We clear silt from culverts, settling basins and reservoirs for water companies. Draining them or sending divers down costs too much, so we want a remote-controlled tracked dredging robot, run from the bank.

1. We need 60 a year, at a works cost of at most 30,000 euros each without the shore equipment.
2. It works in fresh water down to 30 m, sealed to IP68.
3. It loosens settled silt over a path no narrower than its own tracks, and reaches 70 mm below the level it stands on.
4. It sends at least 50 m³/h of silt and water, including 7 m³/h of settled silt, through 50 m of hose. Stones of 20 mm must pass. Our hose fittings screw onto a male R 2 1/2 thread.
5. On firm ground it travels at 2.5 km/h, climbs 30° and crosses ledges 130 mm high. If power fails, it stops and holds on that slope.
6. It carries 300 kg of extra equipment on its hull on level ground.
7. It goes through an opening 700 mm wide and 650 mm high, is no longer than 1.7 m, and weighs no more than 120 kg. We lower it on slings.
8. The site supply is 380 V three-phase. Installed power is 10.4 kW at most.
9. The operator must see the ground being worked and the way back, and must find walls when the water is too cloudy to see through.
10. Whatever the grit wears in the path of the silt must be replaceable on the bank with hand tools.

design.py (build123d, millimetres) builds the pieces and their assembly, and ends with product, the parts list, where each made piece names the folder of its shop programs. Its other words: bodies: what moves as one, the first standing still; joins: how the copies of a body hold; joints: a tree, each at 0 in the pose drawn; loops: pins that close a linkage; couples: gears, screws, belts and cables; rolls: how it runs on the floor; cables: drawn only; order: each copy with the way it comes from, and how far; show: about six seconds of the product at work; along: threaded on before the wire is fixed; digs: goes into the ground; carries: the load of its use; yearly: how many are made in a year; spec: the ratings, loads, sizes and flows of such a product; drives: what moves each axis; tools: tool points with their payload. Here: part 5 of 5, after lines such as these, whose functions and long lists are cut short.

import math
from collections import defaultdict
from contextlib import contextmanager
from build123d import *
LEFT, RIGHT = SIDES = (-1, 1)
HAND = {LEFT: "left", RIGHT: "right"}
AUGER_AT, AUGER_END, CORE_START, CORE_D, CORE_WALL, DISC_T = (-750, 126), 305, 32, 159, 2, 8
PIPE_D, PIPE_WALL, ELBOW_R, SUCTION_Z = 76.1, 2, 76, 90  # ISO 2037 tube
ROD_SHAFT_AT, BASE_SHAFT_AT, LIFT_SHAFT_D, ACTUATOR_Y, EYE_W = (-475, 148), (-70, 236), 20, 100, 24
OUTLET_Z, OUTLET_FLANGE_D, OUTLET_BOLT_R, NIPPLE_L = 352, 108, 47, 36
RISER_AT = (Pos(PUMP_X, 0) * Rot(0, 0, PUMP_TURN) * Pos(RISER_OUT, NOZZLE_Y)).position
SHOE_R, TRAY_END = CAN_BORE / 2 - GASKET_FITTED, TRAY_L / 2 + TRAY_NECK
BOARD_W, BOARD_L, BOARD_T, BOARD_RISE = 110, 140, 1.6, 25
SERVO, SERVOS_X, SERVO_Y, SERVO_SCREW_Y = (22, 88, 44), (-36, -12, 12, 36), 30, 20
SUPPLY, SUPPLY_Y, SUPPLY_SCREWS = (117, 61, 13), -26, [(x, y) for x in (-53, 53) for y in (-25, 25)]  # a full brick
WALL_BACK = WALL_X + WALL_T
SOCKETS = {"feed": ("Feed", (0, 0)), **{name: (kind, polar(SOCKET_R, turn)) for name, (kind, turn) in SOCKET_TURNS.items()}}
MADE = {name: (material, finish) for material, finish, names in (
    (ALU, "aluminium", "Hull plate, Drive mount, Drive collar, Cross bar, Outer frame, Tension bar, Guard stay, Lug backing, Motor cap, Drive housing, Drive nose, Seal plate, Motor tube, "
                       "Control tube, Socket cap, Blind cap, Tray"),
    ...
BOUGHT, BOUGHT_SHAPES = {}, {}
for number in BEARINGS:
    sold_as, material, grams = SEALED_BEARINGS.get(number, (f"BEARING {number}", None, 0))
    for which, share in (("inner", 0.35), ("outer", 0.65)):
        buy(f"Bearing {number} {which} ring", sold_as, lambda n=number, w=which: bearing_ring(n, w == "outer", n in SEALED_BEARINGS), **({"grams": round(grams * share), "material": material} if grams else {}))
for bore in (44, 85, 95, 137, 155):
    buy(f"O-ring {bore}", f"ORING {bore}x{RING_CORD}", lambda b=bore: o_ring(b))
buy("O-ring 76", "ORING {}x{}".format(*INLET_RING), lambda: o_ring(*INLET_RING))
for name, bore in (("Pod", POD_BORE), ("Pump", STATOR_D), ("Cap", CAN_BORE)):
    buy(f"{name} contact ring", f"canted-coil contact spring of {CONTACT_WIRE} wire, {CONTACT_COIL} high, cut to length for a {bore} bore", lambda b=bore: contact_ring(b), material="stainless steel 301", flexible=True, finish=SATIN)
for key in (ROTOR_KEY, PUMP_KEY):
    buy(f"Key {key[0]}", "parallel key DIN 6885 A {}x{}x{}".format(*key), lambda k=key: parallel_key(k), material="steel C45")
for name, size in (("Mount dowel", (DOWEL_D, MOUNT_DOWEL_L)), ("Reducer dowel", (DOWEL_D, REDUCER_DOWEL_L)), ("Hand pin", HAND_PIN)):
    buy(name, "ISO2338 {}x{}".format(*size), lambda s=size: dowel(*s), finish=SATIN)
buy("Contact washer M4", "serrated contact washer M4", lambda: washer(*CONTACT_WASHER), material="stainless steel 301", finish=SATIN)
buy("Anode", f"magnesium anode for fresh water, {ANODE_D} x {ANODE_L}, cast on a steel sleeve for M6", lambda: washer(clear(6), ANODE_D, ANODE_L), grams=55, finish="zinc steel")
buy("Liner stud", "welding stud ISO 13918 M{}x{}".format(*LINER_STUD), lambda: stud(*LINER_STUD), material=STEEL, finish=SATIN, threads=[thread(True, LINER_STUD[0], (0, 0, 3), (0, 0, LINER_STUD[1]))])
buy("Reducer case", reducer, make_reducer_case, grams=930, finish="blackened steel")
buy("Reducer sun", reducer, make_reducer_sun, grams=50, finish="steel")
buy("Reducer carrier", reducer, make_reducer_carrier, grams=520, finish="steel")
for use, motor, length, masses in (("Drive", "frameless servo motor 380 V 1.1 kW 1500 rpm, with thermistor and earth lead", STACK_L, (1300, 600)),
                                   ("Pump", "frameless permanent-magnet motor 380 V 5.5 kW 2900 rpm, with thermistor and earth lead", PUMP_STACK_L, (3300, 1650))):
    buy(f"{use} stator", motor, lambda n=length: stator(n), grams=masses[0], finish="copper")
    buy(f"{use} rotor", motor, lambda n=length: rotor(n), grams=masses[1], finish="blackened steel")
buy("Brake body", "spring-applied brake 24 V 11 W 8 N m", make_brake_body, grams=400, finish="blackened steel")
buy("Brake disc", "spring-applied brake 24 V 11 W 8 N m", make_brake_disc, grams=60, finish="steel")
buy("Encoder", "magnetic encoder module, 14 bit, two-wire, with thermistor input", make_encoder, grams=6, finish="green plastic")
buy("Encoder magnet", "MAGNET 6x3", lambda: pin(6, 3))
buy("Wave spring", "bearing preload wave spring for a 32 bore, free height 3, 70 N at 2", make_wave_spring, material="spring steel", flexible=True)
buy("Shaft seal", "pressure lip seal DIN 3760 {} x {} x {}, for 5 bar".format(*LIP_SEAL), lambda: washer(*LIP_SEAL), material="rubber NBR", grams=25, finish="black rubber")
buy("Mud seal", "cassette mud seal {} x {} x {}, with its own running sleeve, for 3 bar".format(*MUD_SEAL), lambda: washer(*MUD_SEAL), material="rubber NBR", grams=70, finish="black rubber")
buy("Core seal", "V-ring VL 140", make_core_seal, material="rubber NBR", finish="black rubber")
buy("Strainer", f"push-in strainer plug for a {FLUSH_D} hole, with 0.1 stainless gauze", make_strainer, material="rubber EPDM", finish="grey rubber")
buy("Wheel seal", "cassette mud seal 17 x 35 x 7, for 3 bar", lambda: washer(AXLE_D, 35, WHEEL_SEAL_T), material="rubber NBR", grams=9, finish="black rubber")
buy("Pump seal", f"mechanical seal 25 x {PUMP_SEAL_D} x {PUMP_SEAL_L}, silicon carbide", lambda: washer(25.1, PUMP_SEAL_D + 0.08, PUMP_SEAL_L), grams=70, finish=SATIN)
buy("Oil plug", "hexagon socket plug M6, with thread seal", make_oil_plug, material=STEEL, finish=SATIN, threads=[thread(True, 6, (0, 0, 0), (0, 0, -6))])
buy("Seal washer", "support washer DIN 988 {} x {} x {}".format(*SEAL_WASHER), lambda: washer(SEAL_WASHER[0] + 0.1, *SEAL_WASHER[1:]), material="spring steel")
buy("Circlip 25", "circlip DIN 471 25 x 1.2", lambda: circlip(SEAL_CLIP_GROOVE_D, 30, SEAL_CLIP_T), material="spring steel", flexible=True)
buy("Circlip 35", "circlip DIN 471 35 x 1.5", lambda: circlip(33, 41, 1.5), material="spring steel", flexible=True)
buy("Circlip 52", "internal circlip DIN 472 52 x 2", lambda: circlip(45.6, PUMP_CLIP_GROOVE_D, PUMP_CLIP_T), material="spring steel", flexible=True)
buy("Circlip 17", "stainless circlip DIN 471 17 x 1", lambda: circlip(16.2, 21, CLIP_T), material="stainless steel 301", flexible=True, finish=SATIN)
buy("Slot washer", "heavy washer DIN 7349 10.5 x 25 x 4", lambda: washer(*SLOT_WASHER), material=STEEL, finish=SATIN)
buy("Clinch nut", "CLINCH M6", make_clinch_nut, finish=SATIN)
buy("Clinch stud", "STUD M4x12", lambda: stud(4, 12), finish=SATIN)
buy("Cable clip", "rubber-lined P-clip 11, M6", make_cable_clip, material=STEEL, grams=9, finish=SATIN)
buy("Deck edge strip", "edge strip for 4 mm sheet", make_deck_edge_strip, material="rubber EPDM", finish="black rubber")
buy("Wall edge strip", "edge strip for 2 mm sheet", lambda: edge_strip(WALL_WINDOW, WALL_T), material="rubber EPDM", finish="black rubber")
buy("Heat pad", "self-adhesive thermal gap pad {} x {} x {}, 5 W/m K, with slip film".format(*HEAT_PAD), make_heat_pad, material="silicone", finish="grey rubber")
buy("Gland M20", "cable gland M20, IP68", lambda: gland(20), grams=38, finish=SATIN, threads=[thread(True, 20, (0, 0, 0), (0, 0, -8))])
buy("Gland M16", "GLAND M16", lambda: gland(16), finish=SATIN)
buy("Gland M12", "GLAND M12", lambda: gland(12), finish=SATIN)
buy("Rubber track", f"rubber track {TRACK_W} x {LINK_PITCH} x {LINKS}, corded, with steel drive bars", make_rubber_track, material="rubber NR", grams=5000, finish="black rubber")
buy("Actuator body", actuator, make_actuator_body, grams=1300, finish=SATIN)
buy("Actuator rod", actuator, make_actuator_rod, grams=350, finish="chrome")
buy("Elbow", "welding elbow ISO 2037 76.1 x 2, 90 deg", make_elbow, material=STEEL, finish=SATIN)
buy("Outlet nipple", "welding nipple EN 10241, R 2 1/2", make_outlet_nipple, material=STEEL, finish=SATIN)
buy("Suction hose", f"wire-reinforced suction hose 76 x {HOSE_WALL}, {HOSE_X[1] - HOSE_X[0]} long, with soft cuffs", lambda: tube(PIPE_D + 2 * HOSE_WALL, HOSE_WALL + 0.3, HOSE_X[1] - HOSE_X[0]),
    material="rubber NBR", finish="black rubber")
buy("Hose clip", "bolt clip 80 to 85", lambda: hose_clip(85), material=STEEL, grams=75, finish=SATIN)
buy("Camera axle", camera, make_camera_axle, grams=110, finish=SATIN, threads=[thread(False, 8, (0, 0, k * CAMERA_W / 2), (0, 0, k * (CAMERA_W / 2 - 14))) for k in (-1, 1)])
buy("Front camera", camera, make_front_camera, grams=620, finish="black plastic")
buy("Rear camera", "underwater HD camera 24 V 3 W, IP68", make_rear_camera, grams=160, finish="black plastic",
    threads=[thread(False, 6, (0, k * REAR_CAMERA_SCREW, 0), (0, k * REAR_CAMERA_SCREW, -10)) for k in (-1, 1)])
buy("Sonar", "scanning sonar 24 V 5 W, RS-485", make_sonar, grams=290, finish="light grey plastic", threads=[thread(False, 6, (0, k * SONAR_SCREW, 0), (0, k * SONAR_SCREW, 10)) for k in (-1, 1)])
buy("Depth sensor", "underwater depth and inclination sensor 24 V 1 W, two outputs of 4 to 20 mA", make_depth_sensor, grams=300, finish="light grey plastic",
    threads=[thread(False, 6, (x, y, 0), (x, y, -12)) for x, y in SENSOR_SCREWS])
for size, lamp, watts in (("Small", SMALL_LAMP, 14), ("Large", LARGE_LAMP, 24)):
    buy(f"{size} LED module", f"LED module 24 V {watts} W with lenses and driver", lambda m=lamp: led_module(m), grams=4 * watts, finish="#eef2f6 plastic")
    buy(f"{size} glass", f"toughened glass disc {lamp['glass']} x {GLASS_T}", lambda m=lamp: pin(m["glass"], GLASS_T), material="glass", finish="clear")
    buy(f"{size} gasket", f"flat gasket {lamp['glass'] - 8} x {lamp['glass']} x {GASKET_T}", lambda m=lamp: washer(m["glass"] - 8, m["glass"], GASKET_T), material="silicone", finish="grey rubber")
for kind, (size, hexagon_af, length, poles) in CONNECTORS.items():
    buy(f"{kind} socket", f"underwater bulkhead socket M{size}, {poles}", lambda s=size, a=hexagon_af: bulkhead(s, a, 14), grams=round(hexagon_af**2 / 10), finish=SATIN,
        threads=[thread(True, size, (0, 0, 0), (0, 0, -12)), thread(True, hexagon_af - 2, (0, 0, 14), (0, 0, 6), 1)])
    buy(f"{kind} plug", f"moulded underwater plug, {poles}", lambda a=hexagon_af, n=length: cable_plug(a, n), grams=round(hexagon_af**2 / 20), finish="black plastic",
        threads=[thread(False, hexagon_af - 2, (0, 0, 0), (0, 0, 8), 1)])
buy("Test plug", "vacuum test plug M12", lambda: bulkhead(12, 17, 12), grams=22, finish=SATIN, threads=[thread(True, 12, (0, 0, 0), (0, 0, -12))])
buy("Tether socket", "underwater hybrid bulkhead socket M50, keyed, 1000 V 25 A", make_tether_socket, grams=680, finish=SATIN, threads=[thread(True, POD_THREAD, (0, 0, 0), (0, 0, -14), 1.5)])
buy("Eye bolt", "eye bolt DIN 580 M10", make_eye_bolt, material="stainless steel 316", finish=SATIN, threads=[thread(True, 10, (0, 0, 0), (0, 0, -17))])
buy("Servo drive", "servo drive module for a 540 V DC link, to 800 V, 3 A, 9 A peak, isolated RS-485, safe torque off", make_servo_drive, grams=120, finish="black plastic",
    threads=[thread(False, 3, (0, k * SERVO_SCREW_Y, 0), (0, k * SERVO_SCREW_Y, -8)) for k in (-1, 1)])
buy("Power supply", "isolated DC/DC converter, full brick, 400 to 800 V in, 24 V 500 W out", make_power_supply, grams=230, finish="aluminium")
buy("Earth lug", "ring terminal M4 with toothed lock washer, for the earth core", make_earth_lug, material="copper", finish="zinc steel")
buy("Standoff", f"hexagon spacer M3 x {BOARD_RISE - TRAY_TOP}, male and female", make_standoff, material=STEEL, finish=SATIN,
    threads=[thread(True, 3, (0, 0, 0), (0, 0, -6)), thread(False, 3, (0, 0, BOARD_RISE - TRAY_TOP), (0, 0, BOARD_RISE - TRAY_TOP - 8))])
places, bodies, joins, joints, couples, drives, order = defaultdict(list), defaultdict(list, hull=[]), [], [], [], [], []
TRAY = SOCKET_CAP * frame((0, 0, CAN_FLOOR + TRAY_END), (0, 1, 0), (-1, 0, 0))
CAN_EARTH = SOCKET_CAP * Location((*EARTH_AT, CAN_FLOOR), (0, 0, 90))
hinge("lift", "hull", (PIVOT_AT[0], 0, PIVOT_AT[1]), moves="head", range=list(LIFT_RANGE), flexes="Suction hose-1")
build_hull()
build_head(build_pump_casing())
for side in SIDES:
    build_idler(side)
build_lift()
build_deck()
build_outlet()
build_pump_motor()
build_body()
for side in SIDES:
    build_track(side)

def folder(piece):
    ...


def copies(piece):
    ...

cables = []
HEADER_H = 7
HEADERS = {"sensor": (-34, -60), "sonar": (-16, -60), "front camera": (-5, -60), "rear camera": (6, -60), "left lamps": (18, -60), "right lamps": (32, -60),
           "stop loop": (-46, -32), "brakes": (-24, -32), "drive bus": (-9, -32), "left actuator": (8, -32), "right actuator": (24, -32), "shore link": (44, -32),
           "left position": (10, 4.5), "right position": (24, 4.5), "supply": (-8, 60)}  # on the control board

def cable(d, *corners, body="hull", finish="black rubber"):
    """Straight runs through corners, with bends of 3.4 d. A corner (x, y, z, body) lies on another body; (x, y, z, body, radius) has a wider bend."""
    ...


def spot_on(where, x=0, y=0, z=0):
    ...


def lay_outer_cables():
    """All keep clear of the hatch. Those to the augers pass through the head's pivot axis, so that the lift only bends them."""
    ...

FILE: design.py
def lay_inner_leads():
    """In the tray's own coordinates: the sockets lie toward -y."""
    wall, gap, top, plugs = -TRAY_END, 7 - TRAY_END, BOARD_RISE + BOARD_T + HEADER_H, SERVO_Y - SERVO[1] / 2
    at = {name: (-u, v) for name, (_, (u, v)) in SOCKETS.items()}

    def lead(d, *corners, finish="black rubber"):
        cable(d, *[spot_on(TRAY, *corner) for corner in corners], finish=finish)

    def to_header(d, x, z, name, rise, *climb):
        """climb: the places (x, z) that it passes between the cap and the tray."""
        lead(d, (x, wall, z), (x, gap, z), *[(a, gap, b) for a, b in climb], (*HEADERS[name], top + rise), (*HEADERS[name], top))

    for name in ("sonar", "front camera", "rear camera", "left lamps"):
        to_header(2, *at[name], name, 14 if "lamps" in name else 10)
    to_header(2, *at["sensor"], "sensor", 8, (-44, top + 8))
    to_header(2, *at["right lamps"], "right lamps", 8, (44, top + 8))
    for side in SIDES:
        x, z = at[f"{HAND[side]} actuator"]
        to_header(2, x, z + 2, f"{HAND[side]} actuator", 17, (side * 40, top + 17))
        to_header(1.6, x, z - 1, f"{HAND[side]} position", 20, (side * 37, top + 20))
        x, z = at[f"{HAND[side]} track"]
        to_header(1.6, x, z + 3, "brakes", 20 + side, *[(19, -30)] * (side > 0), (16 + 3 * side, top + 20 + side))
    for name, x in (("stop loop", -6), ("shore link", 6)):
        to_header(2, x, 4, name, 12, (2 * x, top + 12))
    for name, x in (("sonar", -3), ("front camera", 0), ("rear camera", 3)):  # signal pairs
        a, b = at[name]
        lead(1.2, (a, wall, b - 3), (a, wall + 4.5, b - 3), (x, wall + 4.5, 8), (x, wall, 8))
    for name, x in zip(("left auger", "right auger", "left track", "right track"), SERVOS_X):
        a, b = at[name]
        lead(3.5, (a, wall, b), (a, -62, b), (x, -36, -34), (x, plugs, -34))
        lead(3, (x / 6, wall, -5), (x / 6, -70, -8), (x, -40, -8), (x, plugs, -8))  # DC link
    for x in SERVOS_X[:-1]:  # drive bus and torque-off line, from drive to drive
        lead(2, (x + 4, plugs, -21), (x + 4, plugs - 8, -21), (x + 20, plugs - 8, -21), (x + 20, plugs, -21))
    (x, y), first = HEADERS["drive bus"], SERVOS_X[0] - 4
    lead(2, (x, y, top), (x, y, top + 8), (-16, gap + 2, top + 8), (-18, gap + 2, -21), (first, -40, -21), (first, plugs, -21))
    lead(2.5, (0, wall, 2), (0, -78, 9), (0, SUPPLY_Y - SUPPLY[1] / 2, 9))
    x, y = HEADERS["supply"]
    lead(3.5, (x, SUPPLY_Y + SUPPLY[1] / 2, 12), (x, 83, 12), (x, 83, top + 20), (x, y - 2, top + 20), (x, y - 2, top + 4))
    cable(2, spot_on(TRAY, 7, wall, -1), spot_on(TRAY, 9, wall + 6, 4), spot_on(CAN_EARTH, 0, -21, 4), spot_on(CAN_EARTH, 0, -14.5, 2.5), finish="green-yellow plastic")


lay_outer_cables()
lay_inner_leads()


if __name__ == "__main__":
    assembly = Compound(children=[
        *copies("Belly plate"),  # Belly plate
        *copies("Drive mount"),  # Drive mount
        *copies("Cross bar"),  # Cross bar
        *copies("Drive housing"),  # Drive housing
        *copies("Rotor shaft"),  # Rotor shaft
        *copies("Motor cap"),  # Motor cap
        *copies("Drive nose"),  # Drive nose
        *copies("Output shaft"),  # Output shaft
        *copies("Hull plate"),  # Hull plate
        *copies("Drive collar"),  # Drive collar
        *copies("Wheel axle"),  # Wheel axle
        *copies("Road roller"),  # Road roller
        *copies("Guard stay"),  # Guard stay
        *copies("Pump cradle"),  # Pump cradle
        *copies("Pump casing"),  # Pump casing
        *copies("Liner gasket"),  # Liner gasket
        *copies("Suction liner"),  # Suction liner
        *copies("Suction pipe"),  # Suction pipe
        *copies("Suction riser"),  # Suction riser
        *copies("Suction flange"),  # Suction flange
        *copies("Back wall"),  # Back wall
        *copies("Hood"),  # Hood
        *copies("Auger strut"),  # Auger strut
        *copies("Strut drum"),  # Strut drum
        *copies("Strut front"),  # Strut front
        *copies("Strut floor"),  # Strut floor
        *copies("Strut skin"),  # Strut skin
        *copies("Suction stub"),  # Suction stub
        *copies("Stub flange"),  # Stub flange
        *copies("Wall sheet"),  # Wall sheet
        *copies("Hood sheet"),  # Hood sheet
        *copies("Head cheek"),  # Head cheek
        *copies("Head rib"),  # Head rib
        *copies("Arm flange"),  # Arm flange
        *copies("Cross plate"),  # Cross plate
        *copies("Pivot boss"),  # Pivot boss
        *copies("Pivot bush"),  # Pivot bush
        *copies("Skid"),  # Skid
        *copies("Grille"),  # Grille
        *copies("Scraper"),  # Scraper
        *copies("Scraper strip"),  # Scraper strip
        *copies("Auger core"),  # Auger core
        *copies("Drum lid"),  # Drum lid
        *copies("Core ring"),  # Core ring
        *copies("Hub disc"),  # Hub disc
        *copies("Left flight"),  # Left flight
        *copies("Paddle"),  # Paddle
        *copies("Right flight"),  # Right flight
        *copies("Pivot pin"),  # Pivot pin
        *copies("Idler axle"),  # Idler axle
        *copies("Idler"),  # Idler
        *copies("Tension bar"),  # Tension bar
        *copies("Base shaft"),  # Base shaft
        *copies("Rod shaft"),  # Rod shaft
        *copies("Long sleeve"),  # Long sleeve
        *copies("Short sleeve"),  # Short sleeve
        *copies("Deck rim"),  # Deck rim
        *copies("Deck"),  # Deck
        *copies("Camera cheek"),  # Camera cheek
        *copies("Hoop"),  # Hoop
        *copies("Roof bar"),  # Roof bar
        *copies("Front leg"),  # Front leg
        *copies("Rear leg"),  # Rear leg
        *copies("Cover tab"),  # Cover tab
        *copies("Lamp post"),  # Lamp post
        *copies("Stand block"),  # Stand block
        *copies("Discharge flange"),  # Discharge flange
        *copies("Discharge riser"),  # Discharge riser
        *copies("Tether boom"),  # Tether boom
        *copies("Riser stay"),  # Riser stay
        *copies("Outlet flange"),  # Outlet flange
        *copies("Socket guard"),  # Socket guard
        *copies("Discharge gasket"),  # Discharge gasket
        *copies("Outlet gasket"),  # Outlet gasket
        *copies("Tether pod"),  # Tether pod
        *copies("Pod saddle"),  # Pod saddle
        *copies("Pod cap"),  # Pod cap
        *copies("Seal plate"),  # Seal plate
        *copies("Oil pipe"),  # Oil pipe
        *copies("Pump shaft"),  # Pump shaft
        *copies("Motor tube"),  # Motor tube
        *copies("Back liner"),  # Back liner
        *copies("Impeller"),  # Impeller
        *copies("Impeller washer"),  # Impeller washer
        *copies("Camera cowl"),  # Camera cowl
        *copies("Camera boss"),  # Camera boss
        *copies("Control tube"),  # Control tube
        *copies("Socket cap"),  # Socket cap
        *copies("Tray"),  # Tray
        *copies("Control board"),  # Control board
        *copies("Blind cap"),  # Blind cap
        *copies("Control foot"),  # Control foot
        *copies("Left stand"),  # Left stand
        *copies("Large lamp body"),  # Large lamp body
        *copies("Large bezel"),  # Large bezel
        *copies("Front yoke"),  # Front yoke
        *copies("Right stand"),  # Right stand
        *copies("Small lamp body"),  # Small lamp body
        *copies("Small bezel"),  # Small bezel
        *copies("Rear yoke"),  # Rear yoke
        *copies("Front plate"),  # Front plate
        *copies("Roof"),  # Roof
        *copies("Left cover"),  # Left cover
        *copies("Right cover"),  # Right cover
        *copies("Sprocket"),  # Sprocket
        *copies("Track guide"),  # Track guide
        *copies("Outer frame"),  # Outer frame
        *copies("Guard"),  # Guard
        *copies("Slot blind"),  # Slot blind
        *copies("Lug backing"),  # Lug backing
        *copies("Lifting lug"),  # Lifting lug
        *copies("Mount dowel"),  # Mount dowel
        *copies("Reducer dowel"),  # Reducer dowel
        *copies("Drive stator"),  # Drive stator
        *copies("Drive rotor"),  # Drive rotor
        *copies("Encoder magnet"),  # Encoder magnet
        *copies("Bearing 6003 inner ring"),  # Bearing 6003 inner ring
        *copies("Bearing 6003 outer ring"),  # Bearing 6003 outer ring
        *copies("Key 5"),  # Key 5
        *copies("Wave spring"),  # Wave spring
        *copies("O-ring 95"),  # O-ring 95
        *copies("Earth lug"),  # Earth lug
        *copies("Gland M16"),  # Gland M16
        *copies("Encoder"),  # Encoder
        *copies("Bearing 6002 inner ring"),  # Bearing 6002 inner ring
        *copies("Bearing 6002 outer ring"),  # Bearing 6002 outer ring
        *copies("Brake body"),  # Brake body
        *copies("Brake disc"),  # Brake disc
        *copies("Reducer case"),  # Reducer case
        *copies("Reducer sun"),  # Reducer sun
        *copies("Reducer carrier"),  # Reducer carrier
        *copies("Shaft seal"),  # Shaft seal
        *copies("Mud seal"),  # Mud seal
        *copies("Bearing 3207 inner ring"),  # Bearing 3207 inner ring
        *copies("Bearing 3207 outer ring"),  # Bearing 3207 outer ring
        *copies("Circlip 35"),  # Circlip 35
        *copies("Circlip 25"),  # Circlip 25
        *copies("Seal washer"),  # Seal washer
        *copies("O-ring 85"),  # O-ring 85
        *copies("Circlip 17"),  # Circlip 17
        *copies("Wheel seal"),  # Wheel seal
        *copies("Anode"),  # Anode
        *copies("O-ring 76"),  # O-ring 76
        *copies("Liner stud"),  # Liner stud
        *copies("Core seal"),  # Core seal
        *copies("Strainer"),  # Strainer
        *copies("Suction hose"),  # Suction hose
        *copies("Hose clip"),  # Hose clip
        *copies("Wall edge strip"),  # Wall edge strip
        *copies("Hand pin"),  # Hand pin
        *copies("Slot washer"),  # Slot washer
        *copies("Actuator body"),  # Actuator body
        *copies("Actuator rod"),  # Actuator rod
        *copies("Clinch nut"),  # Clinch nut
        *copies("Deck edge strip"),  # Deck edge strip
        *copies("Depth sensor"),  # Depth sensor
        *copies("Elbow"),  # Elbow
        *copies("Outlet nipple"),  # Outlet nipple
        *copies("Tether socket"),  # Tether socket
        *copies("O-ring 44"),  # O-ring 44
        *copies("Pod contact ring"),  # Pod contact ring
        *copies("Gland M20"),  # Gland M20
        *copies("Test plug"),  # Test plug
        *copies("Contact washer M4"),  # Contact washer M4
        *copies("O-ring 155"),  # O-ring 155
        *copies("Pump contact ring"),  # Pump contact ring
        *copies("Pump seal"),  # Pump seal
        *copies("Pump rotor"),  # Pump rotor
        *copies("Bearing 6205 inner ring"),  # Bearing 6205 inner ring
        *copies("Bearing 6205 outer ring"),  # Bearing 6205 outer ring
        *copies("Circlip 52"),  # Circlip 52
        *copies("Pump stator"),  # Pump stator
        *copies("Oil plug"),  # Oil plug
        *copies("Key 6"),  # Key 6
        *copies("Camera axle"),  # Camera axle
        *copies("Front camera"),  # Front camera
        *copies("Clinch stud"),  # Clinch stud
        *copies("O-ring 137"),  # O-ring 137
        *copies("Cap contact ring"),  # Cap contact ring
        *copies("Feed socket"),  # Feed socket
        *copies("Track socket"),  # Track socket
        *copies("Auger socket"),  # Auger socket
        *copies("Actuator socket"),  # Actuator socket
        *copies("Lamp socket"),  # Lamp socket
        *copies("Signal socket"),  # Signal socket
        *copies("Standoff"),  # Standoff
        *copies("Heat pad"),  # Heat pad
        *copies("Servo drive"),  # Servo drive
        *copies("Power supply"),  # Power supply
        *copies("Feed plug"),  # Feed plug
        *copies("Track plug"),  # Track plug
        *copies("Auger plug"),  # Auger plug
        *copies("Actuator plug"),  # Actuator plug
        *copies("Lamp plug"),  # Lamp plug
        *copies("Signal plug"),  # Signal plug
        *copies("Cable clip"),  # Cable clip
        *copies("Eye bolt"),  # Eye bolt
        *copies("Gland M12"),  # Gland M12
        *copies("Large LED module"),  # Large LED module
        *copies("Large gasket"),  # Large gasket
        *copies("Large glass"),  # Large glass
        *copies("Small LED module"),  # Small LED module
        *copies("Small gasket"),  # Small gasket
        *copies("Small glass"),  # Small glass
        *copies("Sonar"),  # Sonar
        *copies("Rear camera"),  # Rear camera
        *copies("Rubber track"),  # Rubber track
        *copies("Button screw M10x20"),  # Button screw M10x20
        *copies("Button screw M10x25"),  # Button screw M10x25
        *copies("Button screw M4x12"),  # Button screw M4x12
        *copies("Button screw M4x6"),  # Button screw M4x6
        *copies("Button screw M5x16"),  # Button screw M5x16
        *copies("Button screw M6x10"),  # Button screw M6x10
        *copies("Button screw M6x12"),  # Button screw M6x12
        *copies("Button screw M6x16"),  # Button screw M6x16
        *copies("Button screw M6x20"),  # Button screw M6x20
        *copies("Button screw M6x25"),  # Button screw M6x25
        *copies("Button screw M6x45"),  # Button screw M6x45
        *copies("Button screw M6x8"),  # Button screw M6x8
        *copies("Button screw M8x20"),  # Button screw M8x20
        *copies("Button screw M8x25"),  # Button screw M8x25
        *copies("Cap screw M10x25"),  # Cap screw M10x25
        *copies("Cap screw M3x12"),  # Cap screw M3x12
        *copies("Cap screw M3x20"),  # Cap screw M3x20
        *copies("Cap screw M3x8"),  # Cap screw M3x8
        *copies("Cap screw M4x12"),  # Cap screw M4x12
        *copies("Cap screw M4x20"),  # Cap screw M4x20
        *copies("Cap screw M4x25"),  # Cap screw M4x25
        *copies("Cap screw M4x8"),  # Cap screw M4x8
        *copies("Cap screw M5x12"),  # Cap screw M5x12
        *copies("Cap screw M5x20"),  # Cap screw M5x20
        *copies("Cap screw M6x12"),  # Cap screw M6x12
        *copies("Cap screw M6x16"),  # Cap screw M6x16
        *copies("Cap screw M6x20"),  # Cap screw M6x20
        *copies("Cap screw M6x40"),  # Cap screw M6x40
        *copies("Cap screw M6x45"),  # Cap screw M6x45
        *copies("Cap screw M8x10"),  # Cap screw M8x10
        *copies("Cap screw M8x16"),  # Cap screw M8x16
        *copies("Cap screw M8x20"),  # Cap screw M8x20
        *copies("Hex bolt M10x20"),  # Hex bolt M10x20
        *copies("Hex bolt M10x30"),  # Hex bolt M10x30
        *copies("Hex bolt M10x35"),  # Hex bolt M10x35
        *copies("Hex bolt M6x16"),  # Hex bolt M6x16
        *copies("Hex bolt M6x20"),  # Hex bolt M6x20
        *copies("Hex bolt M8x160"),  # Hex bolt M8x160
        *copies("Hex bolt M8x20"),  # Hex bolt M8x20
        *copies("Hex bolt M8x30"),  # Hex bolt M8x30
        *copies("Lock nut M10"),  # Lock nut M10
        *copies("Lock nut M4"),  # Lock nut M4
        *copies("Lock nut M6"),  # Lock nut M6
        *copies("Lock nut M8"),  # Lock nut M8
        *copies("Nut M8"),  # Nut M8
        *copies("Washer M10"),  # Washer M10
        *copies("Washer M8"),  # Washer M8
    ])

product = {
    "name": "Tracked dredging robot",
    "yearly": 60,
    "pieces": {piece: BOUGHT[piece] if piece in BOUGHT else {"folder": folder(piece), "material": MADE[piece][0], "finish": MADE[piece][1]} for piece in places},
    "bodies": dict(bodies),
    "joins": joins,  # all welds are TIG
    "joints": joints,
    "loops": [{"between": [f"{HAND[side]} actuator rod", "head"], "at": [ROD_SHAFT_AT[0], side * ACTUATOR_Y, ROD_SHAFT_AT[1]], "axis": [0, 1, 0]} for side in SIDES],
    "couples": couples,
    "drives": drives,
    "tools": [{"on": "Auger strut-1", "at": [AUGER_AT[0], 0, 0], "payload_kg": 20}],  # silt in the hood
    "rolls": {"along": [-1, 0, 0], "wheels": [["left track", "Sprocket-1"], ["right track", "Sprocket-2"]], "driven_by": "left track"},
    "digs": [name for body in ("head", "left auger", "right auger") for name in bodies[body] if name.split("-")[0] in ("Skid", "Scraper", "Left flight", "Right flight")],
    "carries": [{"on": ["Hull plate-1", "Hull plate-2"], "newtons": 2950}],
    "cables": cables,
    "order": order,
    "show": [
        {"move": {"lift": 28, "camera tilt": 24}, "seconds": 1.2},
        {"move": {"left track": -180, "right track": -180}, "seconds": 1.2},
        {"light": True, "seconds": 0.2},
        {"move": {"lift": 0, "camera tilt": 4, "left auger": -120, "right auger": -120, "impeller": 720}, "seconds": 1.2},
        {"move": {"left track": -400, "right track": -400, "left auger": -1080, "right auger": -1080, "impeller": 3600}, "seconds": 2.8, "steady": True},
    ],
    # At 75 r/min the augers sweep 25 m3/h; a third full, they bring it 8 m3/h of silt. The height is that over the hoops; the sonar's dome stands above them.
    "spec": {"grams": 120000, "size": [None, 620, 520], "volts": 380, "watts": 10400, "ip": 68,
             "flows": [{"of": "water", "bar": 2.5, "in": [WALL_BACK + 5, 0, SUCTION_Z], "out": [RISER_AT.X, RISER_AT.Y, OUTLET_Z + NIPPLE_L], "bore": 15}]},
}
